Subject: Gas doner machine that cuts by itself

Hello,

We make catering equipment and sell it from our catalogue to kebab shops. Many shops can't find anyone to stand at the spit all day. We need a countertop gas doner grill with five burners that turns the cone, browns it and shaves it unattended. We expect to sell 200 a year.

Shops load cones of up to 120 kg, 450 mm across and 780 mm high. The machine should cut from the top to within 80 mm of the plate under the meat, with one full cut in no more than 4 s. Staff set the slice by hand, from 1 to 8 mm. The cut meat must stay at 65 °C until it is served. If the automatic part is off, the shop must still be able to grill and cut by hand.

The fire needs at least 12 kW, with each burner lit separately and flame failure protection to EN 203. Staff must be able to move it at least 130 mm as the cone shrinks, and lean it by at least 7° to suit a tapered cone.

Parked, the machine must fit a space 800 mm wide, 1,100 mm deep and 1,400 mm high. While the fire is being adjusted, it may take 1,300 mm of depth. Both ends of the counter are open for service. Empty, it may weigh 160 kg.

Shops have gas at 25 mbar on a hose with a G1/2 end, and 230 V single phase. The automatic part may draw 400 W; keeping the meat warm may use a second socket. The knife must not drop if the power fails.

It will stand in heat, smoke and running fat, and is washed every night. Pans, trays and the knife's guard must come off by hand.

We are a sheet metal and machine shop. We have no moulds or press dies, and one fitter builds each machine.

Regards

---

**What a full cone asks**

The cone puts 120 × 9.81 = 1,180 N on its drive. Its inertia is about ½ × 120 × 0.225² = 3 kg m², so reaching 5 rpm in 0.5 s takes 3.2 N m. The knife must travel at least 700 mm down and follow the meat from a radius of 225 mm almost to the skewer.

A knife that jams in hard meat bends the skewer. The skewer is 12.7 × 31.75 mm bar with bevelled edges, held over 885 mm. With 150 N at the middle, the moment is 150 × 0.885 / 4 = 33 N m. Over a section modulus of 442 mm³ that is 75 MPa. At 900 N, which the feed motor can give, it would be 450 MPa, where even a duplex steel skewer starts to stay bent. The feed driver therefore trips at 150 N. The lift trips at 260 N and, with the arm's weight of about 80 N, can press down on the cone's edge with 340 N. That bends the skewer with up to 340 × 0.225 = 77 N m, or 173 MPa. With the feed's push added, the worst is 83 N m or 187 MPa, about four fifths of the way up. Stainless 304 yields at about 205 MPa, only a tenth above that. So the skewer is duplex steel 1.4462, which costs more but yields at about 450 MPa, 2.4 times the worst.

**Bringing the knife to the meat**

| Choice | Taken | Rejected |
|---|---|---|
| Feed | Whole column moves 220 mm on low rails | Spit moves: 120 kg leaves the fire at every cut. Arm extends: rails, screw and motor add 4.7 kg to the lifted arm, in the smoke |
| Lift | Toothed belt | Screw of 5 mm lead: 250 mm/s needs 3,000 rpm, and a 16 mm screw 900 mm long allows about 2,500 |
| Spit drive | Worm reducer | Belt: nothing holds the cone still for hand cutting |
| Fire | Slides and tilts by hand | Fixed burners: too far from a shrinking cone |

The feed uses two size 20 rails, four blocks and a 16 × 5 ball screw under a hood. Moving about 39 kg to 60 mm/s in 0.1 s takes 23 N, and cutting about 20 N. The 1.9 N m motor gives 2π × 1.9 / 0.005 × 0.9 = 2,150 N at low speed.

At the trip load, 150 N acts 1.01 m above the screw. Over blocks 78 mm apart that is 970 N per block, and the blade's 227 mm offset to the right of the screw adds 220 N at right angles; each block is rated at 17.8 kN. The aluminium spine bends about 0.5 mm, and its twist adds about as much again at the blade.

**Lifting without dropping**

The arm and cutter weigh about 8 kg (estimated), or 80 N; starting adds 20 N. A 4.5 N m motor through 3:1 onto a 19.1 mm pulley radius gives 4.5 × 3 / 0.0191 = 707 N before losses. Its driver trips at 260 N. The spring-applied brake holds 2 × 3 / 0.0191 = 314 N, four times the arm's weight, and sets when power goes. If the belt breaks, nothing holds the arm: that need is missed. Only a catch that grips a lift rail can stop it; its grip and its trigger have to be worked out, and it must be drop tested with fat on the rail. The carriage's blocks run to both ends of the rails, so rails and column must grow upward to make room for it, within the machine's 1,260 mm.

**A slice of known thickness**

A 140 mm disc at 2,500 rpm has a rim speed of 18 m/s. A frameless motor sits on its spindle, so no belt runs beside the food. Its 0.42 N m allows 6 N of drag at the rim.

The blade leans 15°, so its lower edge leads. A hinged plate below it feels the meat, and an angle sensor tells the controller when to feed. Motor and bearings share a quill that a rear knob shifts by 9.5 mm. The edge then stands 0.5 to 9.7 mm proud of the upright plate. At full feed and full slice it stays 5.8 mm from the skewer. The blade's guard leaves the edge open toward the meat, so a hand can reach the running knife: that need is missed. It takes a screen round the knife's path, with the stop button outside it and a switch that stops blade and arm before a hand gets there. The screen's shape, hinges and switch have to be worked out, and the blade's run-down has to be timed. Staff must be able to open the screen to take meat or cut by hand while the spit turns on, and restart the knife once it is shut.

**Carrying and releasing the spit**

A 30205 taper roller bearing takes the meat's weight, so none of it reaches the reducer. The drive is rated at 18 N m. Two balls in the hub drive the skewer's foot; a quarter turn of the hub's cap frees them. The foot fits on a land only 2 mm high, so the skewer can lean 3° and lift out past its upper holder.

A selector stops the knife and runs the spit from its driver's own pulse generator, for plain grilling.

**Fire that follows the cone**

Five 2.66 kW radiant burners, 166 mm apart, cover 790 mm of height. Each has a tap with a thermocouple magnet. The burner case slides 150 mm on two shafts and tilts 8° by a hand screw. With a 450 mm cone, the burner guards clear the meat by 20 mm at the front stop while the case is upright.

**Keeping meat warm and fat out**

Meat falls into a perforated pan above a water bath. A 650 W plate presses on the bath's bottom and has its own cord, thermostat and fuse. Sloped trays lead fat to the bath, and a drip ring throws it clear of the spit drive. The drivers and supplies sit in a cabinet with a sealed door and filtered air.

**Pieces for 200 machines a year**

With no dies or moulds, nearly every shape comes from a laser, brake, saw, lathe or mill.

| Family | Material | Process and what it asks |
|---|---|---|
| Covers, arm, trays, burner case | Stainless 304, mostly 1.2 and 1.9 mm | Laser, bend, weld; reliefs at bends, clinch nuts for threads |
| Base, mast, slide frame | Stainless 304 tube, 2 mm wall, and plate | Saw, laser, weld; the slide's bushing seats are bored after welding |
| Feed bed, end plates, carriages | Aluminium 6061-T6, mostly 12.7 mm | Milled; the bed and end plates are tapped in their edges |
| Spine | Aluminium 6061-T6 box | Sawn; one milled rib sets both rails parallel |
| Spit shaft, hub, spindle | Stainless 304 | Turned |
| Skewer | Duplex steel 1.4462 | Sawn from bar, edges milled; foot and point welded on with duplex filler |
| Blade; hub cap | Stainless 420, hardened | Laser cut and ground; turned |
| Quill; its guide | Aluminium, hard anodised; acetal | Turned; milled |
| Slide shafts | Hardened shaft steel | Sawn from ground bar |

Motors, drivers, reducers, rails, belt, burners, taps and switches are bought.

**Leads and gas**

Twenty leads leave the cabinet through one membrane plate. Fourteen follow the feed in a chain of 55 mm radius, and four of them go on to the arm in one of 38 mm. The thickest is 7 mm and needs 5 × 7 = 35 mm. Gas enters an elbow at the top rear that faces down, and copper tubes join taps to jets.

**Assembly and service**

The fitter starts with the welded base, then fits the burner slide, the spit drive, the bench-built feed unit, spine and lift, arm, covers and cabinet. The burner case is leak tested before it goes on. The drawer, rear tray, spit and pan come last. The cabinet door opens at the left, and the heater drawer pulls out at the right.

**Check against the brief**

| Target | Verdict |
|---|---|
| 120 kg, 450 × 780 mm cone | Size met; plates and deck to be load tested |
| Cut to 80 mm above the plate | With the splash shield on, 72 to 75 mm above the 450 mm plate as drawn. Not yet shown with the spread of the stop, which may be 5 mm at most: the switching point and the lift's run-on have to be worked out and measured. With the shield off: about 65 mm, where the feeler is some 5 mm above the plate |
| Full cut in 4 s | The travel takes about 3.2 s, 780 / 250 plus ramps; cutting at that speed to be tested |
| Slice 1 to 8 mm | Setting range met: 0.5 to 9.7 mm; slices to be tested |
| Meat at 65 °C | To be tested |
| Grilling and cutting by hand | Met with the arm parked at the top: selector; without mains, the hub's cap frees the spit to be turned by hand. An arm that stops lower is held in front of the meat: the brake needs a hand release, which isn't in the model yet |
| 12 kW, five burners | Met by the burners' rating: 13.3 kW |
| EN 203 | Flame failure taps fitted; to be tested |
| Fire moves 130 mm, leans 7° | Met: 150 mm, 8°. Browning to be tested: at the front stop, a cone worn to 150 mm across is 170 mm from the guards. If that is too far, the slide must reach further forward, and the 450 mm plate, which is only 20 mm from the guards there, must be drawn out first |
| Parked 800 × 1,100 × 1,400 mm | Met without the knife's screen: 700 × 977 × 1,260 mm, loose cords apart. The screen may add 100 mm of width and 123 mm of depth |
| 1,300 mm deep in adjustment | Met without the screen: 1,162 mm, fully back and tilted |
| 160 kg | Estimated at 130 to 141 kg without the screen, the catch and the taller column; to be weighed with them |
| 25 mbar, G1/2 hose | Thread met for a male hose end; tightness and burner output to be tested |
| 230 V, 400 W | Not shown: with all drivers at their peak, 48 × (8 + 2.3 + 0.9 + 0.9) = 581 W before losses. The blade's starting current must be limited, then the draw measured |
| Knife stays up without power | Met by the brake; a broken belt is not covered |
| Pans, trays, knife guard off by hand | Met; the rear tray only after the spit and the rail hood's drip shield, with the fire pushed back |
| Heat, fat and nightly washing | Open: the column's slot needs a band that closes it; the rest to be tested |
| 200 a year, no dies or moulds | Met by the processes; fitting time to be tested |

The splash shield is a trade: it keeps fat off the arm, but would strike the large plate. Switches and gates stop the arm first, and staff take the last meat by hand: with the shield off, the knife gets only some 7 mm lower. A shield that hung 72 mm lower would stop the knife 144 to 147 mm above the plate, up to 67 mm short of your 80 mm. So its lower edge ends 17 mm under the arm, and clears the plate by 14 mm at the stopping point. There the blade's edge is 1,116 − 737 − 307 = 72 mm above the plate, or 75 mm at the thickest slice, which leaves 5 mm for the spread of the stop. The two switches that set this point stand 18 mm apart; at 40 mm, the lower one would land on the lift's end switch. How clean the arm stays behind so short a shield has to be tested. The column's slot has only a bent shield against fat and wash water, and the lift rails behind it are bearing steel, so they need regular wiping. That stays open until a band that closes the slot around the moving arm is worked out.

The model that follows has neither the catch, with its taller rails and column, nor the knife's screen. We won't release it until the arm can't fall and the knife stops for a hand.

design.py (build123d, millimetres) builds the pieces and their assembly, and ends with product, the parts list, where each made piece names the folder of its shop programs. Its other words: bodies: what moves as one, the first standing still; joins: how the copies of a body hold; joints: a tree, each at 0 in the pose drawn; stops: copies that meet at the end of a range; couples: gears, screws, belts and cables; followers: pushed along until they touch; springs: their two ends; cables: drawn only; order: each copy with the way it comes from, and how far; show: about six seconds of the product at work; carries: the load of its use; yearly: how many are made in a year; spec: the ratings, loads, sizes and flows of such a product; drives: what moves each axis; tools: tool points with their payload; unit: two parts of one bought reducer or screw. Part 1 of 7:

FILE: design.py
"""Gas doner robot with five burners: a column on a feed axis lifts a rotary knife along a turning spit."""

import math
from functools import cache

from build123d import *

# x runs right from the left face, y back from the column's front, z up from the counter.
# Covers and plates are drawn where they stand; turned and bought pieces about their own axis, z.

X, Y, Z = Vector(1, 0, 0), Vector(0, 1, 0), Vector(0, 0, 1)


def frame(origin, way=Z, across=None):
    """The place whose z points along way."""
    way = Vector(way).normalized()
    return Plane(origin, across or (Y if abs(way.X) > 0.9 else X), way).location


def spot(place, *point):
    return (place * Pos(*point)).position


def ring(diameter, angles):
    return [(diameter / 2 * math.cos(math.radians(a)), diameter / 2 * math.sin(math.radians(a))) for a in angles]


def grid(along, across):
    return [(u, v) for u in (-along / 2, along / 2) for v in (-across / 2, across / 2)]


CORNERS = (45, 135, 225, 315)

# ---- Stock
SKIN, SHEET, HEAVY, STRAP, PLATE, BOARD, SLAB = 1.21, 1.9, 3.04, 4.76, 6.35, 9.53, 12.7
BEND_R = {SKIN: SKIN, SHEET: SHEET, HEAVY: 4, STRAP: 6, PLATE: 10}
TUBE_WALL = 2
PRESS, DOWEL_PRESS, BEARING_PRESS, BOND = 0.03, 0.02, 0.01, 0.03  # interference of seats, of dowel holes and under a ball bearing (m5); play for retaining compound
PITCH = {3: 0.5, 4: 0.7, 5: 0.8, 6: 1, 8: 1.25, 10: 1.5}
CLEAR = {3: 3.4, 4: 4.5, 5: 5.5, 6: 6.6, 8: 9}
NUTS = {4: (7, 3.2), 5: (8, 4.7), 6: (10, 5.2), 8: (13, 6.8)}  # ISO 4032: across flats, height
RIVET_HOLE, RIVET_HEAD, WASHER_T, STUD_L = 6, 0.5, 1.6, 10  # M4 rivet nut, M6 and M8 washer, M4 weld stud

# ---- Travels
FEED_TRAVEL, LIFT_STROKE, SLICE_STROKE = (-10, 210), 780, 9.5  # at full feed and full slice the blade stays 5.8 from the skewer
FEELER_REST, FEELER_SWING = 15, 28  # at rest its knee stands out toward the meat, which presses it upright, and further if the knife is too deep
TILT, SLIDE_FORWARD, SLIDE_BACK, KNOB_PUSH = 8, 60, 90, 4

# ---- Size 20 profile rail and carriage
RAIL_W, RAIL_H, RAIL_PITCH, RAIL_SEAT, RAIL_SHOULDER = 20, 17.5, 60, 9, 1.5
BLOCK_H, BLOCK_W, BLOCK_L, BLOCK_STEEL, BLOCK_GAP = 30, 44, 77.5, 50.5, 4.6
BLOCK_HOLES, BLOCK_GRIP = grid(36, 32), 6.5

# ---- NEMA 23 and NEMA 34 steppers
NEMA23_SIDE, NEMA23_L, NEMA23_FLANGE, NEMA23_HOLES = 56.4, 76, 5, grid(47.14, 47.14)
NEMA34_SIDE, NEMA34_L, NEMA34_FLANGE, NEMA34_HOLES = 86, 80, 10, grid(69.6, 69.6)
FEED_ENCODER, LIFT_ENCODER = (38, 16), (60, 20)

# ---- Base frame
FOOT_H = 8
BASE_TOP = FOOT_H + PLATE
BASE_OUTLINE = [(40, 8, 10), (246, 8), (246, -30), (290, -30), (290, -19), (530, -19, 10), (530, 36, 10), (290, 36, 20), (290, 256), (240, 280), (240, 754), (170, 754), (150, 700),
                (22, 700), (22, 640), (120, 600), (120, 90), (40, 50)]  # its toe carries the front rail of the drawer's tunnel
BASE_TUBE, CROSS_X = 38.1, (190, 487)
CROSS_Y = (237, 410, 735)
TUBE_TOP, SIDE_X = BASE_TOP + BASE_TUBE, CROSS_X[1] + BASE_TUBE / 2
SHORT_FEET, REAR_FEET = [(59, 24), (268, 90), (SIDE_X, 20)], [(45, 660), (208, 444)]
SIDE_FEET, STUD_ROOM = [(SIDE_X, CROSS_Y[0]), (SIDE_X, CROSS_Y[2])], 12.5  # a tube's hole over a foot's stud
BONDING_AT, BONDING_L = frame((240, CROSS_Y[2] + BASE_TUBE / 2, BASE_TOP + BASE_TUBE / 2), Y), 16  # M6 terminal for the kitchen's equipotential conductor

# ---- Column
COLUMN_X, COLUMN_DEPTH, COLUMN_Z, COLUMN_CORNER = (6, 132), 170, (17, 1150), 12
CAP_Z = COLUMN_Z[1] - SHEET
HEAD_Z, SOLE_Z = CAP_Z - BOARD, 24
SLOT_Y, SLOT_X = 86, (139, 177)
SHIELD_PLAN = [(SLOT_X[1], 105), (197, 105), (200, 138), (185, COLUMN_DEPTH)]
POCKET_Z, SEAM_Y = 245, 149
SPINE_X, SPINE_Y, SPINE_WALL = (30.7, 81.5), (50, 126.2), 9.525
SPINE_SEAT = SPINE_X[1] - RAIL_SHOULDER  # the milled face under the rails and spacers
SPINE_Z = (SOLE_Z + BOARD, HEAD_Z)
SPACER, SPACER_Z, SPINE_BOLT_Y = 38.1, (54, 160), (68, 108)
COVER_X, COVER_END, COVER_Z = (30, 128), 424, (20, 195)
POD_X, POD_FRONT, POD_Z = (0, 132), -52, (605, 803)
POD_PROFILE = [(0, POD_Z[0]), (-19, POD_Z[0]), (POD_FRONT, 618), (POD_FRONT, 773), (-19, POD_Z[1]), (0, POD_Z[1])]
SCREEN_AT, SCREEN_BEZEL, SCREEN_BODY = frame((66, POD_FRONT, 693), -Y), (104, 130), (89, 116)
KEYPAD_AT, STOP_AT = frame((69, 0, 860), -Y), frame((41, 0, 137), -Y)

# ---- Feed axis
SADDLE_X = SPINE_SEAT + SPACER
BED_X = SADDLE_X + SLAB + BLOCK_H
HOOD_TOP = 232
BED_Y, BED_Z = (SKIN, 405), (BASE_TOP, HOOD_TOP - SKIN)
FEED_RAIL_Y, FEED_RAIL_Z, FEED_BLOCK_Y = (8, 393), (50, 160), (60, 138)
FEED_X, FEED_Z, FEED_LEAD, FEED_THREAD = 203, 105, 5, 300
NUT_Y, NUT_BRACKET, FEED_BUFFER, FEED_BUFFER_Z = 64, 32, 25, 148
FRONT_PLATE_Y = NUT_Y + FEED_TRAVEL[0] - FEED_BUFFER - SLAB
REAR_PLATE_Y = NUT_Y + NUT_BRACKET + FEED_TRAVEL[1] + FEED_BUFFER
END_PLATE_X, END_PLATE_TOP = (BED_X + SLAB, 236), 178
SHOULDER_Y, MOTOR_SPACER = REAR_PLATE_Y - 5, 60
FEED_MOTOR_Y = REAR_PLATE_Y + SLAB + MOTOR_SPACER
FEED_SCREW_AT, FEED_MOTOR_AT = frame((FEED_X, SHOULDER_Y, FEED_Z), -Y), frame((FEED_X, FEED_MOTOR_Y, FEED_Z), -Y)
FEED_SWITCHES = [(BED_X, y, 67) for y in (34, 368)]
FEED_RAILS = [frame((BED_X, sum(FEED_RAIL_Y) / 2, z), -X, Y) for z in FEED_RAIL_Z]
FEED_BLOCKS = [frame((BED_X, y, z), -X, Y) for z in FEED_RAIL_Z for y in FEED_BLOCK_Y]
HOOD_STEP, GUTTER_Z, GUTTER_FALL, HOOD_END = 195, 192.5, 0.1, 490
HOOD_PROFILE = [(141, 221), (141, HOOD_TOP), (HOOD_STEP, HOOD_TOP), (HOOD_STEP, GUTTER_Z), (HOOD_STEP + 48, GUTTER_Z - 48 * GUTTER_FALL)]
OIL_LIP, OIL_DROP = 58, 7
OIL_PINS = [frame((HOOD_STEP, y, 222), X, Z) for y in (310, 460)]

# ---- Lift axis
LIFT_RAIL_Y, LIFT_RAIL_Z, LIFT_BLOCK_Z = (64, 112), (190, 1136), (1015, 1095)
CARRIAGE_X, LIFT_BUFFER = SPINE_SEAT + BLOCK_H, 15
CARRIAGE_Y, CARRIAGE_Z = (6, 167), (975, HEAD_Z - LIFT_BUFFER)
PULLEY_X, PULLEY_Z, IDLER_Z, BELT_Y, BELT_W = 78, 105, 1096, 151, 15
PULLEY_TEETH, BELT_PITCH = 24, 5  # HTD 5M
PULLEY_R = PULLEY_TEETH * BELT_PITCH / (2 * math.pi)
BELT_IN, BELT_OUT, BELT_SQUEEZE = PULLEY_R - 0.57, PULLEY_R + 1.17, 0.3
TOOTH_L, TOOTH_W, TOOTH_H, TOOTH_COUNT = 17.5, 3.175, 2.2, 10  # the grooves that hold the belt's two ends
MOTOR_PLATE_Y, CLAMP_Z = 162, (978, 1032)
FORK_TOP = HEAD_Z - 3  # the gap is taken up to tension the belt
IDLER_W, IDLER_PLAY = 22, 0.3  # over its bearings, and its room in the fork
GEARBOX_AT = frame((PULLEY_X, MOTOR_PLATE_Y + SLAB, PULLEY_Z), -Y)
GEARBOX_L, GEARBOX_PCD, GEARBOX_RATIO, BRAKE_L = 70, 70, 3, 37
LIFT_MOTOR_AT = GEARBOX_AT * Pos(0, 0, -GEARBOX_L)
TOP_BUFFERS, LOW_BUFFER = [(117, 20), (117, 62)], (151, 108)
LIFT_SWITCHES = [(SPINE_SEAT, 82, z) for z in (216, 1114)]
PLATE_LIFT = -737  # below it the splash shield could meet the meat plate; one or other of two switches sees a block all the rest of the way down
PLATE_SWITCHES = [(SPINE_SEAT, 82, LIFT_BLOCK_Z[0] - BLOCK_STEEL / 2 + PLATE_LIFT - k * 18) for k in (0, 1)]
LIFT_RAILS = [frame((SPINE_SEAT, y, sum(LIFT_RAIL_Z) / 2), X, Z) for y in LIFT_RAIL_Y]
LIFT_BLOCKS = [frame((SPINE_SEAT, y, z), X, Z) for y in LIFT_RAIL_Y for z in LIFT_BLOCK_Z]
RIB_Y = (LIFT_RAIL_Y[0] + RAIL_W / 2, LIFT_RAIL_Y[1] - RAIL_W / 2)
SPINE_DOWELS = [frame((SADDLE_X + SLAB, sum(SPINE_Y) / 2, z), -X) for z in SPACER_Z]

# ---- Cable chains. An end's z points along the links, and its y away from the face that it is screwed to; the fixed end comes first
LIFT_CHAIN, LIFT_CHAIN_R, FEED_CHAIN, FEED_CHAIN_R = (23, 15), 38, (23, 48), 55
CHAIN_LINK, CHAIN_TAB, CHAIN_TAB_T, CHAIN_Y, CHAIN_Z = 25, 16, 2, 17.5, 165
LIFT_CHAIN_ENDS = [frame((x, CHAIN_Y, z), -Z, -Y) for x, z in ((CARRIAGE_X - 2 * LIFT_CHAIN_R, 640), (CARRIAGE_X, 1022))]
FEED_CHAIN_ENDS = [frame((COVER_X[1] - SHEET, y, z), Y, -Z) for y, z in ((480, CHAIN_Z + 2 * FEED_CHAIN_R), (380, CHAIN_Z))]
DUCT_Z, DUCT_W, DUCT_DEPTH = 1052, 18, 8  # the arm's cables cross the carriage in it

# ---- Arm
ARM_Z, ARM_FRONT, ARM_BACK, ARM_ROOT, ARM_END = (1075, 1132), -35, 76, 146, 554
NOTCH_X, NOTCH_Y = 305, 22
ARM_FRONT_PLAN = [(ARM_ROOT, ARM_BACK), (ARM_ROOT, 19), (265, ARM_FRONT), (ARM_END, ARM_FRONT)]
ARM_REAR_PLAN = [(ARM_ROOT + SHEET, ARM_BACK), (215, ARM_BACK), (NOTCH_X, 66), (NOTCH_X, NOTCH_Y), (ARM_END, NOTCH_Y)]
FLANGE_X = CARRIAGE_X + SLAB
FLANGE_LUG_Z = POCKET_Z + LIFT_BUFFER + LIFT_STROKE
NECK, NECK_WALL, NECK_FOOT = (25.4, 44.45), 3, (FLANGE_X + PLATE, 122, 1105)
NECK_L = (NECK_FOOT[1] - ARM_BACK) * math.sqrt(2)
NECK_AT, NECK_HOLE_AT = frame(NECK_FOOT, X - Y, X + Y), frame((NECK[0] / 2, 0, 20), X)
PIVOT_Y, PIVOT_Z = 46, 1098
FEELER_X, FEELER_FACE, FEELER_Z = (311, 547), 59.6, (1070, 1110)
FEELER_AT = Pos(0, PIVOT_Y, PIVOT_Z) * Rot(FEELER_REST, 0, 0) * Pos(0, -PIVOT_Y, -PIVOT_Z)
KNEE_Z, KNEE_HALF, KNEE_RELIEF = 1080, 70, 20  # above the knee the middle of the face leans away from the meat
POST_AT, POST_D, SPRING_D, SPRING_WIRE, PIVOT_HOLE = (340, NOTCH_Y, 1082), 5, 6.5, 0.6, 6.2
TONGUE, TONGUE_L = (6.1, 4.1), 5  # the end of the sensor's shaft, with its two flats


def feeler_gap(z, swing):
    """From the arm's wall to the back of the feeler, at this height."""
    lean = math.radians(FEELER_REST - swing)
    return PIVOT_Y - NOTCH_Y + (FEELER_FACE - SHEET - PIVOT_Y + (PIVOT_Z - z) * math.sin(lean)) / math.cos(lean)


POST_L, SPRING_L = feeler_gap(POST_AT[2] - POST_D / 2, FEELER_SWING), feeler_gap(POST_AT[2] + SPRING_D / 2, 0)
SENSOR_AT = frame((NOTCH_X, PIVOT_Y, PIVOT_Z), X, Y)
CHEEK_X = ARM_END + STRAP
PLUNGER_AT, PLUNGER_PULL, PLUNGER_NOSE = frame((CHEEK_X, PIVOT_Y, PIVOT_Z), X, Y), 8, -10
PLUNGER_D, SHIELD_LIFT = 22, 6
SHIELD_SWITCH_AT, SHIELD_SWITCH_L = frame((CHEEK_X - 0.3, -6, 1103), X), 30  # it sees the splash shield's side
ARM_HATCHES, ARM_HATCH, ARM_LAP = [(231, 39), (445, -6)], (120, 32), 9  # in the arm's floor
MOTOR_SOCKET_AT, FAN_SOCKET_AT = [frame((x, ARM_FRONT, 1120.5), -Y) for x in (468, 393)]  # inside the cutter's housing
MOTOR_SOCKET, LEAD_SOCKET, SOCKET_FLANGE, PLUG_GRIP, PLUG_L = 12, 8, 2, 6, 28  # round plugs M12 x 1 and M8 x 1

# ---- Cutter, in its own frame: z along the spindle toward the meat, y up, origin on the blade's face
CUTTER_RISE, BLADE_CENTRE = 15, Vector(430, 42, 1184)
CUTTER_WAY = Vector(0, math.cos(math.radians(CUTTER_RISE)), math.sin(math.radians(CUTTER_RISE)))
CUTTER = frame(BLADE_CENTRE, CUTTER_WAY, -X)
BLADE_D, BLADE_BEVEL, BLADE_BORE, DRIVE_PIN_R = 140, 12, 12, 14
SPINDLE_FLANGE, SPINDLE_FLANGE_Z, SPINDLE_FLATS = 40, (-7, -SHEET), 31.8  # flats for a thin 32 spanner
MOTOR_LEAD, MOTOR_LEAD_AT, MOTOR_LEAD_HOLE = 7, ring(38, [60])[0], 9  # three phases and five Hall wires
SHELL_HALF, SHELL_CROWN, SHELL_SHOULDER, SHELL_TOP, SHELL_LOW, BOX_LOW = 51, 34, 25, 46, -17, -52
SHELL_FRONT, SHELL_BACK, BOX_BACK = -16, -183, -158
FACE_HALF, FACE_Y = 72, (-43, 73)
QUILL_D, QUILL_Z, STATOR_D, STATOR_Z = 56, (-116, -8), 50, (-88, -58)
FRONT_BEARING_Z, REAR_BEARING_Z, END_CAP_Z, GUIDE_L = -24.5, -116, -140, 38
BAR_Z, BAR_HALF, KNOB_RING_GAP = END_CAP_Z - BOARD / 2, SHELL_HALF - SHEET - 0.5, 1.2
GUARD_SCREW_AT, GUARD_PIN_AT = (52, -24), (-21, -24)
HEAD_FAN_AT, MESH_T = CUTTER * frame((0, BOX_LOW, -128), Y), 2

# ---- Spit
SPIT_X, SPIT_Y, SPIT_TURN = 430, 301, 12
SPIT = Pos(SPIT_X, SPIT_Y) * Rot(0, 0, SPIT_TURN)
DECK_Z, DECK_Y, DECK_HALF = 121, (249, 400), 45
WORM_OFFSET, WORM_RATIO, REDUCER_H, REDUCER_PILOT, REDUCER_PCD, REDUCER_REACH = 30, 40, 63, 55, 65, 62  # size 30 worm reducer
PILOT_SEAT = REDUCER_PILOT + 0.02  # the deck's bore, which centres the reducer under the bearing housing
SPIT_CLIP, SPIT_CLIP_Z = (13.4, 17.6), DECK_Z - REDUCER_H - 0.5  # the groove and outside of a circlip, and its top face, just clear of the reducer's hollow shaft
HOUSING_Z = (DECK_Z + STRAP, 156)
CUP_Z = HOUSING_Z[0] + 5
CONE_Z = CUP_Z + 16.25
SPIT_KEY_Z, HUB_PIN_Z, HUB_SEAM_Z, HUB_Z, HUB_STEP = 95, 182, 187, (168, 280), 197
SOCKET_FLOOR, DRIVE_BALL_Z, DRIVE_BALL_D, DRIVE_BALL_R, CAP_SCREW_Z = 225, 243, 10, 17.5, 215
CAP_BORE, BALL_POINT = 2 * DRIVE_BALL_R + DRIVE_BALL_D, DRIVE_BALL_R - 6  # the drill's point stops short, and leaves a lip that keeps the ball
CAP_POCKET_D, CAP_POCKET_H, CAP_POCKET_DEPTH = 32, 14, 3  # the sweep of a T-slot cutter in the cap's bore
CAP_POCKETS = [(0, side * ((CAP_BORE - CAP_POCKET_D) / 2 + CAP_POCKET_DEPTH)) for side in (-1, 1)]
FOOT_SLOT, FOOT_SLOT_R, FOOT_SLOT_Z, SPIT_LEAN = (32, 8), 12.4, 238, 3
SKEWER, SKEWER_FLAT, SKEWER_LAND, SKEWER_Z = (12.7, 31.75), 10, 2, (296, 1108)
SKEWER_SECTION = [(side * u / 2, side * v / 2) for side in (1, -1) for u, v in ((SKEWER_LAND, -SKEWER[1]), (SKEWER[0], -SKEWER_FLAT), (SKEWER[0], SKEWER_FLAT), (SKEWER_LAND, SKEWER[1]))]
MEAT_PLATE_D, MEAT_PLATE_T, MIDDLE_PLATE_D, SMALL_PLATE_D = 450, 3.42, 300, 180
MEAT_PLATE_Z = SKEWER_Z[0] + STRAP + HEAVY  # it lies on the two smaller plates
COLLAR_D, COLLAR_WALL, COLLAR_H = 66.675, 1.5, 10
HOLDER_Z, HOLDER_BEND_Y, HOLDER_SLOPE = 1150, 630, 30
BOSS_H, SOCKET_D, SOCKET_LOW, SOCKET_BUSH = 30, 17, 1118, (12, 20)
WING_SCREW_AT = frame((SPIT_X, SPIT_Y, HOLDER_Z + PLATE + BOSS_H / 2), X)
SELECTOR_AT, SELECTOR_HOLES, SELECTOR_LEVER = frame((606, 328, 90), X), grid(32, 32), (70, 42)  # robot or plain grill

# ---- Cabinet
CABINET_X, CABINET_Y, CABINET_TOP, CABINET_SILL = (22, 182), (408, 696), 919, 198
MAST, MAST_Y = 44.45, 662
MAST_X = CABINET_X[1] + RIVET_HEAD + MAST / 2
MAST_BRACES = [(CROSS_Y[1] + BASE_TUBE / 2, MAST_Y - MAST / 2), (MAST_Y + MAST / 2, CROSS_Y[2] - BASE_TUBE / 2)]  # from the mast's foot to the cross tubes
MAST_RISE = math.tan(math.radians(HOLDER_SLOPE))
MAST_TOP = frame((MAST_X, MAST_Y, HOLDER_Z - (MAST_Y - HOLDER_BEND_Y) * MAST_RISE), (0, MAST_RISE, 1))
MAST_END = MAST_TOP.position.Z - PLATE / math.cos(math.radians(HOLDER_SLOPE))
DOOR_DEPTH, HINGE_XY, HINGE_Z = 20, (27, 704), (65, 885)
LOCKS = [frame((0, 462, z), -X, -Y) for z in (277, 866)]
LOCK_L, CAM_T, CAM_RAMP = 23.3, 2, 3.5
START_AT, DOOR_FAN_AT = frame((0, 462, 353), -X), frame((SKIN, 580, 282), X)
VENT_Y, VENT_Z, VENT_DEPTH = (515, 645), (215, 375), 14
FAN_HOLE, FILTER_T, THUMB_AT = 112, VENT_DEPTH - 2 * SKIN, frame((-SKIN, sum(VENT_Y) / 2, 188), -X)
OUTLET_X, OUTLET_Z = 115, (745, 885)
SEAL_LAND, SEAL_EDGE, SEAL_W, SEAL_GAP = 16, 4, 8, 5.6  # the flanges that the door's seal lies between
BULKHEAD_X, SHELF_Z = 66, 300  # the bulkhead steps up behind the fan and over the feed's chain
PANEL_SPACER = 8
PANEL_X = CABINET_X[1] - SKIN - PANEL_SPACER - PLATE
GLAND_AT, ANCHOR_AT, ANCHOR_W = frame((130, CABINET_Y[1], 322), Y), (111, 330), 22
EYE_D, BOX_EYE_D = 19, 12
ENTRY_AT, ENTRY_CUT, ENTRY_RIM, ENTRY_T, ENTRY_PITCH = Pos(119, 438, SHELF_Z + SKIN), (86, 36), 6, 4, (10, 11)  # the cable entry plate
# Each lead that pierces it: column, row, diameter
ENTRIES = {"Lift encoder": (0, 0, 4), "Screen": (0, 1, 5), "Brake": (0, 2, 4), "Lift motor": (1, 0, 7), "Keypad": (1, 1, 5), "Head fan": (1, 2, 3), "Blade": (2, 0, MOTOR_LEAD), "Stop": (2, 1, 5),
           "Feeler": (3, 0, 3), "Lift end": (3, 1, 3), "Shield": (3, 2, 3), "Lift home": (4, 0, 3), "Plate 1": (4, 1, 3), "Plate 2": (4, 2, 3),
           "Feed motor": (6, 0, 6), "Spit motor": (6, 1, 6), "Selector": (6, 2, 4), "Feed encoder": (7, 0, 4), "Feed home": (7, 1, 3), "Feed end": (7, 2, 3)}
ENTRY_HOLES = {name: ((column - 3.5) * ENTRY_PITCH[0], (row - 1) * ENTRY_PITCH[1]) for name, (column, row, _) in ENTRIES.items()}


def on_panel(y, z):
    return frame((PANEL_X, y, z), -X, -Y)


# What stands on the backplate: place, then length, height and depth
UNITS = {
    "Drive supply": ([on_panel(555, 812)], (225, 124, 41)),
    "Lift driver": ([on_panel(515, 690)], (137, 97, 52)),
    "Blade driver": ([on_panel(638, 690)], (60, 96, 26)),
    "Feed driver": ([on_panel(492, 585)], (104, 76, 34)),
    "Stepper driver": ([on_panel(618, 585)], (104, 76, 34)),
    "Logic supply": ([on_panel(632, 475)], (76, 99, 30)),
}
EAR = 9
PCB_SIZE, PCB_T, PCB_HOLES, PCB_STANDOFF = (140, 100), 1.6, [*grid(130, 90), (0, -28), (0, 28)], 8
PCB_AT = on_panel(505, 475)
SOCKETS = {"24 V": (-54, -40), "Brake": (-40, -40), "Door fan": (-29, -40), "Head fan": (-18, -40), "Feed home": (-5, -40), "Feed end": (9, -40), "Lift home": (23, -40),
           "Lift end": (37, -40), "Stop": (51, -40), "Blade": (-50, 40), "Spit": (-31, 40), "Lift": (-12, 40), "Feed": (7, 40), "Screen": (28, 40), "Feeler": (48, 40),
           "Selector": (60, -20), "Keypad": (60, 8), "Plate 1": (43, 15), "Plate 2": (43, 7), "Shield": (43, -1)}
DIN_AT, DIN_L = on_panel(560, 372), 220  # DIN rail 35 x 7.5

# ---- Pan, trays and heater drawer
PAN_X, PAN_Y, PAN_Z = (244, 620), (-107, 201), (66, 169)
RUNNER_Z, MEAT_PAN_X, MEAT_PAN_Y, LID_Z = 145, (283, 609), (-93, 189), 172
TRAY_RIM_Z, TRAY_RIM_X, TRAY_RIM_Y, TRAY_ENDS = 204, (207, 679), -188, ((-12, -33), (198, 214))
REAR_TRAY_FLOOR, TRAY_FALL = [(246, 195), (604, 195), (598, 560), (275, 560), (246, 492)], 1.5  # it falls toward the pan
PAN_BACK_Z, TRAY_LIP = 158, 9  # the pan's back wall passes under the rear tray's lip
TRAY_PINS = [frame((PAN_X[0] + SKIN, -34, 155), X), frame((PAN_X[1] - SKIN, 166, 155), -X)]  # the front tray hooks under them
TRAY_PIN, TRAY_HOOK = (5, 6), (-26, 14, -17)  # a hook's front, back and lower edge from its pin
DRAIN_AT, DRAIN_SOCKET, COCK_DROP, COCK_REACH, COCK_BORE = Pos(530, -44, PAN_Z[0]), 12, 24, 22, 12  # under the pan's front overhang
COCK_AT = DRAIN_AT * frame((COCK_REACH, 0, -COCK_DROP), -Y)
TRAY_WAY = Vector(0, TRAY_RIM_Y - PAN_Y[0] - SKIN, TRAY_RIM_Z - PAN_Z[1]).normalized()  # up the front tray's slope
TRAY_FOOT = Vector(0, PAN_Y[1] - SKIN, PAN_Z[1])
REAR_TRAY_AT = Pos(TRAY_FOOT) * Rot(TRAY_FALL, 0, 0) * Pos(-TRAY_FOOT)
TUNNEL_X, TUNNEL_Y = (246, 623), (-30, CROSS_Y[0] - BASE_TUBE / 2)
DRAWER_X, DRAWER_Y, DRAWER_Z = (262, 624), (TUNNEL_Y[0] + 4.5, TUNNEL_Y[1] - 4.5), (BASE_TOP + SHEET, 60)
FRONT_X = DRAWER_X[1] + SHEET
DIAL_AT, HANDLE_AT, LAMP_AT, CORD_AT = [frame((FRONT_X, y, z), X) for y, z in ((8, 44), (119, 48), (198, 43.5), (176, 26))]
HANDLE_PITCH = 104
DRAWER_FLOOR, TOE_Z = DRAWER_Z[0] + SKIN, 83
FUSE_AT, BATH_EARTH_AT = [frame((582, y, DRAWER_Z[1] - SHEET), -Z) for y in (100, 152)]  # they hang from the terminal box's top
FUSE_EARS, FUSE_EAR_T = [(0, -27), (0, 27)], 3
HEATER_X, HEATER_Y, HEATER_Z = (272, 502), (17, 167), (PAN_Z[0] - 15, PAN_Z[0])  # the heating plate bears on the pan's bottom
MOUNTS = [(sum(HEATER_X) / 2 + u, sum(HEATER_Y) / 2 + v) for u, v in grid(170, 100)]
BOX_X, HATCH_X, HATCH_Y, GASKET_W, GASKET_T = 534, (550, 608), (11, 177), 15, 1.4  # the terminal box, whose hatch is in the drawer's floor
LID_TOP = DRAWER_Z[0] - GASKET_T
BOX_EYES = [frame((BOX_X, HANDLE_AT.position.Y + side * HANDLE_PITCH / 2, HANDLE_AT.position.Z), -X) for side in (-1, 1)]  # in line with the handle's screws
BULB = (6.5, 95)
BULB_AT = frame((HEATER_X[1] - BULB[1], BOX_EYES[0].position.Y, sum(HEATER_Z) / 2), X)

# ---- Cooker slide
FRAME_TUBE, FRAME_TOP, FRAME_BACK, HANDLE_END = 25.4, 107, 620, 140
FRAME_X, BRACKET_FOOT_Y, BRACKET_SPACER = (263.5, 659.5), 572, 28
SLEEVE_D, SLEEVE_BORE, SHAFT_D, BUSH = 38.1, 25.4, 19.05, (31.75, 41.3)  # 3/4 inch ball bushings
SHAFT_X, SHAFT_Z = (305, 465), FRAME_TOP - FRAME_TUBE - SLEEVE_D / 2
SHAFT_Y = (CROSS_Y[1] + BASE_TUBE / 2 + PLATE, CROSS_Y[2] - BASE_TUBE / 2 - PLATE)
SLEEVE_Y = (SHAFT_Y[0] + SLIDE_FORWARD, SHAFT_Y[1] - SLIDE_BACK)
BRACKET_Z, DRAG_AT = FRAME_TOP + BRACKET_SPACER, frame((-SHAFT_D / 2, 0, (SLEEVE_Y[1] - SLEEVE_Y[0]) / 2), -X)

# ---- Cooker
COOKER_X, COOKER_BACK, COOKER_Z, BURNER_WALL = (250, 681), 730, (215, 1094), 614
NOSE, KNOB_FACE = (603, 560), 78
COOKER_PLAN = [(COOKER_X[0], COOKER_BACK), (COOKER_X[0], BURNER_WALL), (NOSE[0] + NOSE[1] - BURNER_WALL, BURNER_WALL), NOSE,
               (COOKER_X[1], NOSE[1] + KNOB_FACE), (COOKER_X[1], COOKER_BACK)]
COOKER_LIP, ROOF_Z = 20, COOKER_Z[1] + HEAVY
TILT_Y, TILT_Z, TILT_PIN_R, PIVOT_GAP = 688, 368, 138, 0.4
BRACKET_X = (COOKER_X[0] - PIVOT_GAP - STRAP, COOKER_X[1] - SHEET - PIVOT_GAP)  # their outer faces
BURNER_X, BURNER_PITCH, BURNER_COUNT, TAP_RISE = 440, 166, 5, 37
BURNER_Z = [323 + k * BURNER_PITCH for k in range(BURNER_COUNT)]
BURNERS = [frame((BURNER_X, BURNER_WALL + SHEET, z), -Y) for z in BURNER_Z]
PLAQUE, WINDOW, VENTURI_DEPTH, JET_X, PROBE_AT = (174, 126), (196, 136), 66, 112, (93, -41)
BURNER_HOLES = [(-74, 75), (0, 75), (74, 75), (0, -75)]
WIRE_D, GUARD_HALF, GUARD_Z, WIRE_PITCH, WIRE_COUNT, WIRE_TOP = 4, 102, (-62, 84), 19, 7, 63


def on_knob_face(z):
    return frame((NOSE[0] + KNOB_FACE / 2, NOSE[1] + KNOB_FACE / 2, z), X - Y, X + Y)


KNOBS = [on_knob_face(z + TAP_RISE) for z in BURNER_Z]
TAPS = [place * Pos(0, 0, -SHEET) for place in KNOBS]
TAP_PIPE, TAP_HALF, TAP_HOLES, TAP_SADDLE, CLAMP_HOLES, SPIGOT_D = 22, 25, 33, 16, 29, 8  # gas tap with flame failure device, clamped on its pipe
PIPE_D, PIPE_WALL, INLET_Z, INLET_END, NIPPLE_L = 21.3, 3.7, 1066, 753, 35  # half-inch pipe
R_HALF, R_PITCH, R_GAUGE, R_TAPER, R_SOCKET, R_TIGHT = 20.955, 1.814, 8.2, 1 / 16, 15, 11  # ISO 7-1, R1/2 in Rp1/2: it wedges at the gauge length, and a spanner draws it on to 11
PIPE_AT = frame((-TAP_SADDLE - PIPE_D / 2, 0, -TAP_PIPE), Y)  # as a tap sees it
MANIFOLD_AT = spot(TAPS[0] * PIPE_AT, 0, 0, -25)
PIPE_LUGS = [TAPS[k] * PIPE_AT * Pos(0, 0, BURNER_PITCH / 2) for k in (0, BURNER_COUNT - 2)]
PIPE_WALL_GAP = KNOB_FACE / math.sqrt(2) - SHEET + PIPE_AT.position.X  # from the pipe's middle to the slanted wall
FEED_TUBE_D, FEED_TUBE_R, FEED_TUBE_RUN, TUBE_SOCKET = 6.35, 13, 22, 6
DIAGONAL = (X - Y).normalized()
JACK_AT, JACK_TRAVEL, JACK_STUD, JACK_PLAY = on_knob_face(264), 9, 55, 1.6
JACK_REACH = SHEET + BOARD + 2 * NUTS[8][1]  # a pair of jam nuts lies on each side of the jack lug
TONGUE_AT = JACK_AT * Pos(0, 0, -JACK_REACH)
TIE, TIE_Y, TIE_LOW = (31.75, 19.05), 660, 222  # a tube inside the cooker joins its two brackets
TIE_X, TIE_TOP = (BRACKET_X[0] + STRAP, BRACKET_X[1] - STRAP), TIE_LOW + TIE[1]
LEG_X, LEG_D, LEG_LOW, TAIL_L = 500, 19.05, FRAME_TOP + 15, 60  # the third point that the cooker stands on
TILT_SWEEP = (TILT_Z - COOKER_Z[0]) * math.tan(math.radians(TILT))  # how far the cooker's floor moves forward
WING_ROD, WING_Z, WING_TOP = 6.35, (280, 1090), 1116
RIGHT_WING_AT, LEFT_WING_AT = Pos(549, 594), Pos(327, 598)
RIGHT_WING_PLAN, LEFT_WING_PLAN = [(-WING_ROD / 2, 4), (-WING_ROD / 2, -8), (46, -44), (54, -39)], [(WING_ROD / 2, 4), (WING_ROD / 2, -8), (-60, -17), (-74, -6)]
BACK_RISE, COMB_Y = 16, 600


# ---- Screws
class Screws:
    """Like screws that point one way. A seat is where a head bears; way is the side that the heads are on."""

    sets = []
    TITLES = {"ISO4762": "Cap screw", "ISO7380": "Button screw", "ISO10642": "Countersunk screw", "ISO4017": "Hex bolt", "ISO4026": "Set screw"}

    def __init__(self, standard, d, length, way, seats, place=Location()):
        self.standard, self.d, self.length = standard, d, length
        self.places = [place * frame(seat, way) for seat in seats]
        self.way = Plane(self.places[0]).z_dir
        self.piece = f"{self.TITLES[standard]} M{d}x{length}"
        before = sum(len(other.places) for other in self.sets if other.piece == self.piece)
        self.names = [f"{self.piece}-{before + k + 1}" for k in range(len(seats))]
        self.sets.append(self)


CAP, BUTTON, SUNK, HEX, GRUB = Screws.TITLES


def behind(places, grip):
    """Where the nuts stand, that far under the heads."""
    return [place * Pos(0, 0, -grip) * Rot(180, 0, 0) for place in places]


class ClinchNuts:
    """Nuts that are pressed into the back of a sheet, for screws at these seats."""

    sets = []
    SIZES = {3: (4.2, 6.3, 1.5), 4: (5.4, 7.9, 2)}  # hole, body and height

    def __init__(self, d, seats, grip=SKIN + SHEET):
        self.d, self.length, self.places = d, self.SIZES[d][2], behind(seats, grip)
        self.way, self.piece = Plane(self.places[0]).z_dir, f"Clinch nut M{d}"
        before = sum(len(other.places) for other in self.sets if other.d == d)
        self.names = [f"{self.piece}-{before + k + 1}" for k in range(len(seats))]
        self.sets.append(self)


def rail_holes(length):
    count = int((length - 14) // RAIL_PITCH) + 1
    return [(k - (count - 1) / 2) * RAIL_PITCH for k in range(count)]


def span(ends):
    return ends[1] - ends[0]


# Feed axis
FEED_RAIL_SCREWS = Screws(CAP, 5, 20, -X, [spot(p, u, 0, RAIL_SEAT) for p in FEED_RAILS for u in rail_holes(span(FEED_RAIL_Y))])
SADDLE_SCREWS = Screws(CAP, 5, 12, -X, [spot(p, u, v, BLOCK_H + BLOCK_GRIP) for p in FEED_BLOCKS for u, v in BLOCK_HOLES])
FRONT_PLATE_SCREWS, REAR_PLATE_SCREWS = [Screws(CAP, 6, 20, -X, [(BED_X + BLOCK_GRIP, y + SLAB / 2, z) for z in (30, 139)]) for y in (FRONT_PLATE_Y, REAR_PLATE_Y)]
BED_SCREWS = Screws(SUNK, 6, 20, -Z, [(BED_X + SLAB / 2, y, FOOT_H) for y in (60, 180, 300, 385)])
FRONT_SOLE_SCREW, REAR_SOLE_SCREW = [Screws(SUNK, 6, 20, -Z, [(222, y + SLAB / 2, FOOT_H)]) for y in (FRONT_PLATE_Y, REAR_PLATE_Y)]
NUT_BRACKET_SCREWS = Screws(CAP, 6, 25, -X, [(SADDLE_X, NUT_Y + NUT_BRACKET / 2 + u, FEED_Z + v) for u, v in grid(18, 26)])
BALL_NUT_SCREWS = Screws(CAP, 5, 20, -Y, [(FEED_X + u, NUT_Y - 10, FEED_Z + v) for u, v in ring(38, CORNERS)])
SUPPORT_SCREWS = Screws(CAP, 4, 20, Y, [(FEED_X + u, REAR_PLATE_Y + SLAB + 10, FEED_Z + v) for u, v in ring(44, CORNERS)])
FEED_MOTOR_SCREWS = Screws(CAP, 5, 12, Y, [(FEED_X + u, FEED_MOTOR_Y + NEMA23_FLANGE, FEED_Z + v) for u, v in NEMA23_HOLES])
HOUSING_SCREWS = Screws(BUTTON, 4, 10, -Y, [(BED_X + SLAB / 2, 0, z) for z in (43, 120)])
HOOD_SCREW = Screws(BUTTON, 4, 10, Z, [(BED_X + SLAB / 2, 392, HOOD_TOP)])
# Lift axis
MOTOR_PLATE_SCREWS = Screws(CAP, 6, 20, X, [(SADDLE_X + SLAB - BLOCK_GRIP, MOTOR_PLATE_Y + SLAB / 2, z) for z in FEED_RAIL_Z])
GEARBOX_SCREWS = Screws(BUTTON, 6, 25, Z, [(u, v, SLAB) for u, v in ring(GEARBOX_PCD, CORNERS)], GEARBOX_AT)
LIFT_MOTOR_SCREWS = Screws(CAP, 6, 20, -Z, [(u, v, -NEMA34_FLANGE) for u, v in NEMA34_HOLES], LIFT_MOTOR_AT)
PULLEY_SCREW = Screws(GRUB, 5, 6, Z, [(PULLEY_X, BELT_Y - 14, PULLEY_Z + 14)])
SPINE_SCREWS = Screws(CAP, 8, 60, -X, [(SPINE_X[1] - SPINE_WALL - WASHER_T, y, z) for y in SPINE_BOLT_Y for z in SPACER_Z])
LIFT_RAIL_SCREWS = Screws(CAP, 5, 16, X, [spot(p, u, 0, RAIL_SEAT) for p in LIFT_RAILS for u in rail_holes(span(LIFT_RAIL_Z))])
CARRIAGE_SCREWS = Screws(CAP, 5, 12, X, [spot(p, u, v, BLOCK_H + BLOCK_GRIP) for p in LIFT_BLOCKS for u, v in BLOCK_HOLES])
SPINE_ENDS = [(sum(SPINE_X) / 2 + u, sum(SPINE_Y) / 2 + v) for u, v in grid(24, span(SPINE_Y) - SPINE_WALL)]
SOLE_SCREWS = Screws(SUNK, 4, 20, -Z, [(x, y, SOLE_Z) for x, y in SPINE_ENDS])
HEAD_SCREWS = Screws(SUNK, 4, 20, Z, [(x, y, CAP_Z) for x, y in SPINE_ENDS])
TENSION_SCREWS = Screws(SUNK, 4, 20, Z, [(PULLEY_X, BELT_Y + v, CAP_Z) for v in (-6, 6)])
BELT_CLAMP_SCREWS = Screws(CAP, 4, 35, X, [(FLANGE_X, BELT_Y + u, sum(CLAMP_Z) / 2 + 8 + v) for u, v in grid(23, 22)])
FLANGE_SCREWS = Screws(CAP, 6, 16, X, [(FLANGE_X + PLATE, y, z) for y, z in ((150, 1112), (150, 1086), (143, 1069), (112, 1069))])
# Cable chains
LIFT_CHAIN_SCREWS = [Screws(BUTTON, 3, 5, Y, [(u, CHAIN_TAB_T, -CHAIN_TAB / 2) for u in (-4, 4)], place) for place in LIFT_CHAIN_ENDS]
FEED_CHAIN_SCREWS = [Screws(BUTTON, 4, 6, Y, [(u, CHAIN_TAB_T, -CHAIN_TAB / 2) for u in (-6, 6)], place) for place in FEED_CHAIN_ENDS]
CHAIN_BRACKET_SCREWS = Screws(BUTTON, 4, 10, -Y, [(x, SPINE_Y[0] - HEAVY, LIFT_CHAIN_ENDS[0].position.Z) for x in (52, 66)])
# Column covers
CAP_SCREWS = Screws(BUTTON, 4, 10, Z, [(x, y, COLUMN_Z[1]) for x, y in ((28, 12), (110, 12), (18, 32), (18, 121), (43, 158), (124, 158), (168, 124))])
CAP_BOLTS = Screws(HEX, 4, 10, Z, [(118, y, COLUMN_Z[1]) for y in (33, 87)])
SEAM_Z = (SOLE_Z + BOARD / 2, HEAD_Z + BOARD / 2)
SEAM_END_SCREWS = Screws(BUTTON, 4, 12, -X, [(COLUMN_X[0], SEAM_Y, z) for z in SEAM_Z])
SEAM_SCREWS = Screws(BUTTON, 4, 6, -X, [(COLUMN_X[0], SEAM_Y, SEAM_Z[0] + k * span(SEAM_Z) / 7) for k in range(1, 7)])
FRONT_SCREWS = Screws(BUTTON, 4, 10, -Y, [(x, 0, SEAM_Z[0]) for x in (44, 112)])
BACK_SCREWS = Screws(BUTTON, 4, 10, Y, [(x, COLUMN_DEPTH, SEAM_Z[1]) for x in (100, 160)])
LINER_SCREWS = Screws(BUTTON, 4, 6, X, [(COLUMN_X[1], 74, z) for z in (263, 678, 1050)])
COVER_SCREWS = Screws(BUTTON, 4, 6, -X, [(COVER_X[0] - SKIN, y, z) for y in (195, 385) for z in (COVER_Z[0] + 13, COVER_Z[1] - 13)])
POD_SCREWS = [Screws(BUTTON, 4, 6, way, [(x, -10, z) for x in (25, 113)]) for way, z in zip((-Z, Z), POD_Z)]
SCREEN_SCREWS = Screws(BUTTON, 3, 5, -Z, [(u, v, -SKIN) for u, v in grid(97, 100)], SCREEN_AT)
# Cutter and feeler
END_CAP_SCREWS = [Screws(BUTTON, 3, 8, (u, v, 0), [(u, v, QUILL_Z[0] + 6)], CUTTER) for u, v in ring(QUILL_D, (90, 210, 330))]
BAR_SCREWS = Screws(CAP, 4, 20, -Z, [(u, 0, END_CAP_Z - BOARD) for u in (-20, 20)], CUTTER)

QUILL_SCREWS = [Screws(CAP, 3, 8, X * side, [(BAR_HALF * side, 0, BAR_Z)], CUTTER) for side in (-1, 1)]  # their heads run in the shell's slots
GUIDE_SCREWS = [Screws(BUTTON, 3, 10, X * side, [(SHELL_HALF * side, -10, z) for z in (-29, -38)], CUTTER) for side in (-1, 1)]
RETAINER_SCREWS = Screws(BUTTON, 3, 5, -Z, [(u, 0, SHELL_BACK - SHEET) for u in (-17, 17)], CUTTER)
BOX_SCREWS = Screws(BUTTON, 4, 6, -Y, [(u, BOX_LOW - SHEET, z) for u in (-39, 39) for z in (-145, -112)], CUTTER)
HEAD_FAN_SCREWS = Screws(BUTTON, 3, 10, -Z, [(u, v, -SHEET - MESH_T) for u, v in grid(32, 32)], HEAD_FAN_AT)
GUARD_PINS = [Screws(CAP, 3, 4, X * side, [(FACE_HALF * side, *GUARD_PIN_AT)], CUTTER) for side in (-1, 1)]
GUARD_SEATS = [CUTTER * frame((side * (FACE_HALF + SKIN), *GUARD_SCREW_AT), X * side) for side in (-1, 1)]
ARM_COVER_SCREWS = Screws(BUTTON, 3, 6, -Z, [(x + u, y + side * (ARM_HATCH[1] / 2 + 5), ARM_Z[0] - SHEET) for x, y in ARM_HATCHES for u in (-54, 0, 54) for side in (-1, 1)])
SENSOR_SCREWS = Screws(BUTTON, 3, 6, Z, [(0, v, 2.5) for v in (-15, 15)], SENSOR_AT)
# Spit
HOUSING_BOLTS = Screws(CAP, 6, 45, Z, [(SPIT_X + u, SPIT_Y + v, HOUSING_Z[1]) for u, v in ring(REDUCER_PCD, CORNERS)])
SPIT_MOTOR_AT = frame((SPIT_X + REDUCER_REACH, SPIT_Y + WORM_OFFSET, DECK_Z - REDUCER_H / 2), -X)
SPIT_MOTOR_SCREWS = Screws(CAP, 5, 12, -Z, [(u, v, -NEMA23_FLANGE) for u, v in NEMA23_HOLES], SPIT_MOTOR_AT)
SELECTOR_SCREWS = Screws(CAP, 4, 8, Z, [(u, v, 0) for u, v in SELECTOR_HOLES], SELECTOR_AT)
SELECTOR_FOOT_X = SIDE_X + BASE_TUBE / 2 + RIVET_HEAD
SELECTOR_FOOT_SCREWS = Screws(BUTTON, 4, 16, X, [(SELECTOR_FOOT_X + HEAVY, SELECTOR_AT.position.Y + v, 30) for v in (-15, 15)])
HUB_CAP_SCREW = Screws(GRUB, 5, 8, Y, [(0, CAP_BORE / 2 + 7, CAP_SCREW_Z)], SPIT)
HOLDER_BOLTS = Screws(HEX, 6, 16, Z, [(u, v, PLATE) for u, v in grid(26, 28)], MAST_TOP)
# Cabinet
CABINET_FOOT_SCREWS = Screws(BUTTON, 4, 6, Z, [(x, CABINET_Y[1] - 12, BASE_TOP + SKIN) for x in (70, 140)])
MAST_SCREWS = Screws(BUTTON, 4, 12, -X, [(CABINET_X[1] - SKIN, MAST_Y, z) for z in (100, 180, 897)])
PANEL_SCREWS = Screws(BUTTON, 4, 6, X, [(CABINET_X[1], y, z) for y in (479, 599) for z in (323, 882)])
ANCHOR_SCREWS = Screws(BUTTON, 4, 6, -Y, [(ANCHOR_AT[0], CABINET_Y[0], ANCHOR_AT[1] + dz) for dz in (-15, 15)])
EARTH_SCREW = Screws(BUTTON, 4, 10, -Y, [(84, CABINET_Y[0], 498)])
UNIT_SCREWS = Screws(BUTTON, 4, 8, -X, [spot(p, side * (size[0] + EAR) / 2, 0, 2) for places, size in UNITS.values() for p in places for side in (-1, 1)])
DIN_SCREWS = Screws(BUTTON, 4, 8, Z, [(side * (DIN_L / 2 - 8), 0, 1) for side in (-1, 1)], DIN_AT)
PCB_SCREWS = Screws(BUTTON, 3, 6, Z, [(u, v, PCB_STANDOFF + PCB_T) for u, v in PCB_HOLES], PCB_AT)
CAM_SCREWS = Screws(BUTTON, 4, 6, X, [spot(p, 0, 0, -LOCK_L - CAM_T) for p in LOCKS])
DOOR_FAN_SCREWS = Screws(BUTTON, 4, 10, -Z, [(u, v, -SKIN) for u, v in grid(105, 105)], DOOR_FAN_AT)
# Heater drawer
FACIA_SCREWS = Screws(BUTTON, 3, 5, X, [(FRONT_X, -18, z) for z in (30, 48)])
# Inside it
HANDLE_SCREWS = Screws(BUTTON, 6, 12, -Z, [(side * HANDLE_PITCH / 2, 0, -SHEET) for side in (-1, 1)], HANDLE_AT)
DIAL_SCREWS = Screws(BUTTON, 4, 6, Z, [(u, 0, 0) for u in (-14, 14)], DIAL_AT)
HEATER_SCREWS = Screws(BUTTON, 4, 6, -Z, [(x, y, DRAWER_Z[0]) for x, y in MOUNTS])
BULB_SCREW = Screws(GRUB, 4, 6, -Z, [BULB_AT.position + X * (BULB[1] - 10) - Z * (BULB[0] / 2 + 6)])
HATCH_SCREWS = Screws(BUTTON, 4, 8, -Z, [(x, sum(HATCH_Y) / 2 + v, LID_TOP - SHEET) for x in (HATCH_X[0] - GASKET_W / 2, HATCH_X[1] + GASKET_W / 2) for v in (-80, 0, 80)])
# Cooker
SHAFT_SCREWS = [Screws(HEX, 8, 20, way, [(x, y + way.Y * PLATE, SHAFT_Z) for x in SHAFT_X]) for way, y in zip((-Y, Y), SHAFT_Y)]
BRACKET_SCREWS = Screws(CAP, 8, 16, Z, [(x, BRACKET_FOOT_Y, BRACKET_Z + STRAP + WASHER_T) for x in FRAME_X])
TILT_PIN = Screws(CAP, 5, 10, X, [(BRACKET_X[1], TILT_Y, TILT_Z - TILT_PIN_R)])
BURNER_SCREWS = Screws(BUTTON, 4, 6, -Y, [spot(p, u, v, SHEET) for p in BURNERS for u, v in BURNER_HOLES])
TAP_SCREWS = Screws(BUTTON, 4, 6, X - Y, [spot(p, side * TAP_HOLES / 2, 0, 0) for p in KNOBS for side in (-1, 1)])
TAP_CLAMP_SCREWS = [Screws(CAP, 4, 20, -X, [(-8.5, side * CLAMP_HOLES / 2, 0) for side in (-1, 1)], tap * PIPE_AT) for tap in TAPS]
PIPE_LUG_SCREWS = Screws(BUTTON, 5, 10, -X - Y, [spot(p, -PIPE_WALL_GAP - SHEET, 0, 0) for p in PIPE_LUGS])
JACK_SCREWS = Screws(BUTTON, 4, 8, Z, [(u, v, 0) for u, v in grid(50, 66)], JACK_AT)
ROOF_SCREWS = Screws(BUTTON, 3, 5, Z, [(x, y, ROOF_Z + SKIN) for x, y in ((262, 626), (325, 626), (388, 626), (451, 626), (514, 626), *[(NOSE[0] + step, NOSE[1] + 18 + step) for step in (0, 16, 32, 57)], (669, 675), (669, 718), (465, 718), (262, 718))])
COOKER_BACK_SCREWS = Screws(BUTTON, 4, 6, Y, [(x, COOKER_BACK + SKIN, z) for x in (COOKER_X[0] + 13, COOKER_X[1] - 13) for z in (420, 740, 1060)] + [(COOKER_X[0] + 13, COOKER_BACK + SKIN, 235)])
COMB_SCREWS = Screws(BUTTON, 4, 6, Z, [(BURNER_X + u, COMB_Y - 10, COOKER_Z[0] + SKIN) for u in (-65, 65)])
# Nuts in thin walls
SEAM_NUTS, LINER_NUTS, COVER_NUTS, COOKER_BACK_NUTS, COMB_NUTS, *POD_NUTS = [
    ClinchNuts(4, s.places) for s in (SEAM_SCREWS, LINER_SCREWS, COVER_SCREWS, COOKER_BACK_SCREWS, COMB_SCREWS, *POD_SCREWS)]
BOX_NUTS, SENSOR_NUTS = ClinchNuts(4, BOX_SCREWS.places, 2 * SHEET), ClinchNuts(3, SENSOR_SCREWS.places, 2.5 + SHEET)
GUARD_NUTS = [*[ClinchNuts(4, [seat]) for seat in GUARD_SEATS], *[ClinchNuts(3, s.places, SHEET) for s in GUARD_PINS]]
FEED_CHAIN_NUTS = ClinchNuts(4, FEED_CHAIN_SCREWS[1].places, CHAIN_TAB_T + SHEET)
ARM_COVER_NUTS, THUMB_NUT = ClinchNuts(3, ARM_COVER_SCREWS.places, 2 * SHEET), ClinchNuts(4, [THUMB_AT], 2 * SKIN)
HATCH_NUTS, FACIA_NUTS = ClinchNuts(4, HATCH_SCREWS.places, SKIN + GASKET_T + SHEET), ClinchNuts(3, FACIA_SCREWS.places)
MOTOR_PILLARS = [FEED_MOTOR_AT * Pos(u, v, MOTOR_SPACER) * Rot(180, 0, 0) for u, v in NEMA23_HOLES]
PANEL_PILLARS = [place * Pos(0, 0, -SKIN - PANEL_SPACER) for place in PANEL_SCREWS.places]
MAST_RIVETS, SELECTOR_RIVETS = [[place * Pos(0, 0, -t - RIVET_HEAD) for place in s.places] for s, t in ((MAST_SCREWS, SKIN), (SELECTOR_FOOT_SCREWS, HEAVY))]


# ---------------------------------------------------------------- Features
CUT = Mode.SUBTRACT
AXES = {"x": X, "y": Y, "z": Z}


def on(axis, level, points):
    """Points of a sketch on the plane axis = level: (y, z), (x, z) or (x, y), and a corner radius if there is one."""
    k = "xyz".index(axis)
    return [(*p[:k], level, *p[k:]) for p in points]


def corners(us, vs, *radius):
    return [(u, v, *radius) for u, v in ((us[0], vs[0]), (us[1], vs[0]), (us[1], vs[1]), (us[0], vs[1]))]


def about(centre, size):
    return centre - size / 2, centre + size / 2


def wider(ends, by):
    return ends[0] - by, ends[1] + by


def sketch(points):
    """A flat face through the points, rounded at those that give a radius."""
    points = [tuple(p) for p in points]
    face = Face(Wire.make_polygon([p[:3] for p in points]))
    for p in points:
        if len(p) > 3:
            face = face.fillet_2d(p[3], [face.vertices().sort_by_distance(p[:3])[0]])
    return face


def pad(axis, ends, points, mode=Mode.ADD):
    """Extrudes a sketch along an axis, from one end to the other."""
    extrude(sketch(on(axis, ends[0], points)), amount=span(ends), dir=AXES[axis], mode=mode)


def block(xs, ys, zs, mode=Mode.ADD):
    pad("z", zs, corners(xs, ys), mode)


def rounds(d, ends, places=(Location(),), mode=Mode.ADD):
    """A cylinder along z at each place."""
    with Locations(*[(place if isinstance(place, Location) else Pos(*place)) * Pos(0, 0, sum(ends) / 2) for place in places]):
        Cylinder(d / 2, span(ends), mode=mode)


def holes(d, ends, places=(Location(),)):
    rounds(d, ends, places, CUT)


def hexagon(flats, ends, place=Location(), mode=Mode.ADD):
    extrude(place * sketch(on("z", ends[0], ring(flats / math.cos(math.pi / 6), range(0, 360, 60)))), amount=span(ends), dir=Plane(place).z_dir, mode=mode)


def slots(length, width, ends, places):
    """A round-ended slot along x at each place."""
    with BuildSketch() as slot:
        SlotOverall(length, width)
    extrude([place * Pos(0, 0, ends[0]) * slot.face() for place in places], amount=span(ends), mode=CUT)


def turned(profile):
    """The solid of a half section about z. A point is (diameter, z), and a chamfer if there is one."""
    points, section = [Vector(p[0] / 2, 0, p[1]) for p in profile], []
    for k, p in enumerate(points):
        sides = (points[k - 1], points[(k + 1) % len(points)])
        section += [p + (q - p).normalized() * profile[k][2] for q in sides] if len(profile[k]) > 2 else [p]
    return Solid.revolve(sketch(section), 360, Axis.Z)


def turn(profile, mode=Mode.ADD):
    add(turned(profile), mode=mode)


def seats(sets, place):
    return [(s, [place.inverse() * p for p in s.places]) for s in sets]


def clearance(*sets, place=Location(), depth=None, counterbore=False):
    """Clearance holes for these screws, in a piece that stands at place."""
    for s, places in seats(sets, place):
        holes(CLEAR[s.d], (-(depth or s.length), 1), places)
        if counterbore:
            holes(CLEAR[s.d] + 4.4, (0, SLAB), places)
        if s.standard == SUNK:
            cone = turned([(0, 0), (2.24 * s.d, 0), (0, -1.12 * s.d)])
            add([p * cone for p in places], mode=CUT)


def tapped(*sets, place=Location(), past=2):
    """Threads right through a wall, which ends within past of the screw's tip."""
    for s, places in seats(sets, place):
        holes(s.d, (-s.length - past, 1), places)


def clinched(*sets, place=Location()):
    """The holes that these clinch nuts are pressed into."""
    for s, places in seats(sets, place):
        holes(ClinchNuts.SIZES[s.d][0], (-SHEET - 0.1, 0.1), places)


def blind_thread(d, depth, places):
    core, deep = round(d - PITCH[d], 1), depth + 2 * PITCH[d]
    hole = turned([(0, 1), (d, 1), (d, -depth), (core, -depth), (core, -deep), (0, -deep - 0.3 * core)])
    add([p * hole for p in places], mode=CUT)


def blind(*sets, place=Location()):
    """Blind threads, tapped two pitches past the screw's tip."""
    for s, places in seats(sets, place):
        blind_thread(s.d, s.length + 2 * PITCH[s.d], places)


def shared_edge(first, second):
    """Where two outlines meet along a line: its two ends."""
    for a, b in zip(first, first[1:] + first[:1]):
        way = (b - a).normalized()
        for c, d in zip(second, second[1:] + second[:1]):
            if all((p - a).cross(way).length < 1e-4 for p in (c, d)):
                low, high = sorted(((c - a).dot(way), (d - a).dot(way)))
                low, high = max(low, 0), min(high, (b - a).length)
                if high - low > 1:
                    return a + way * low, a + way * high
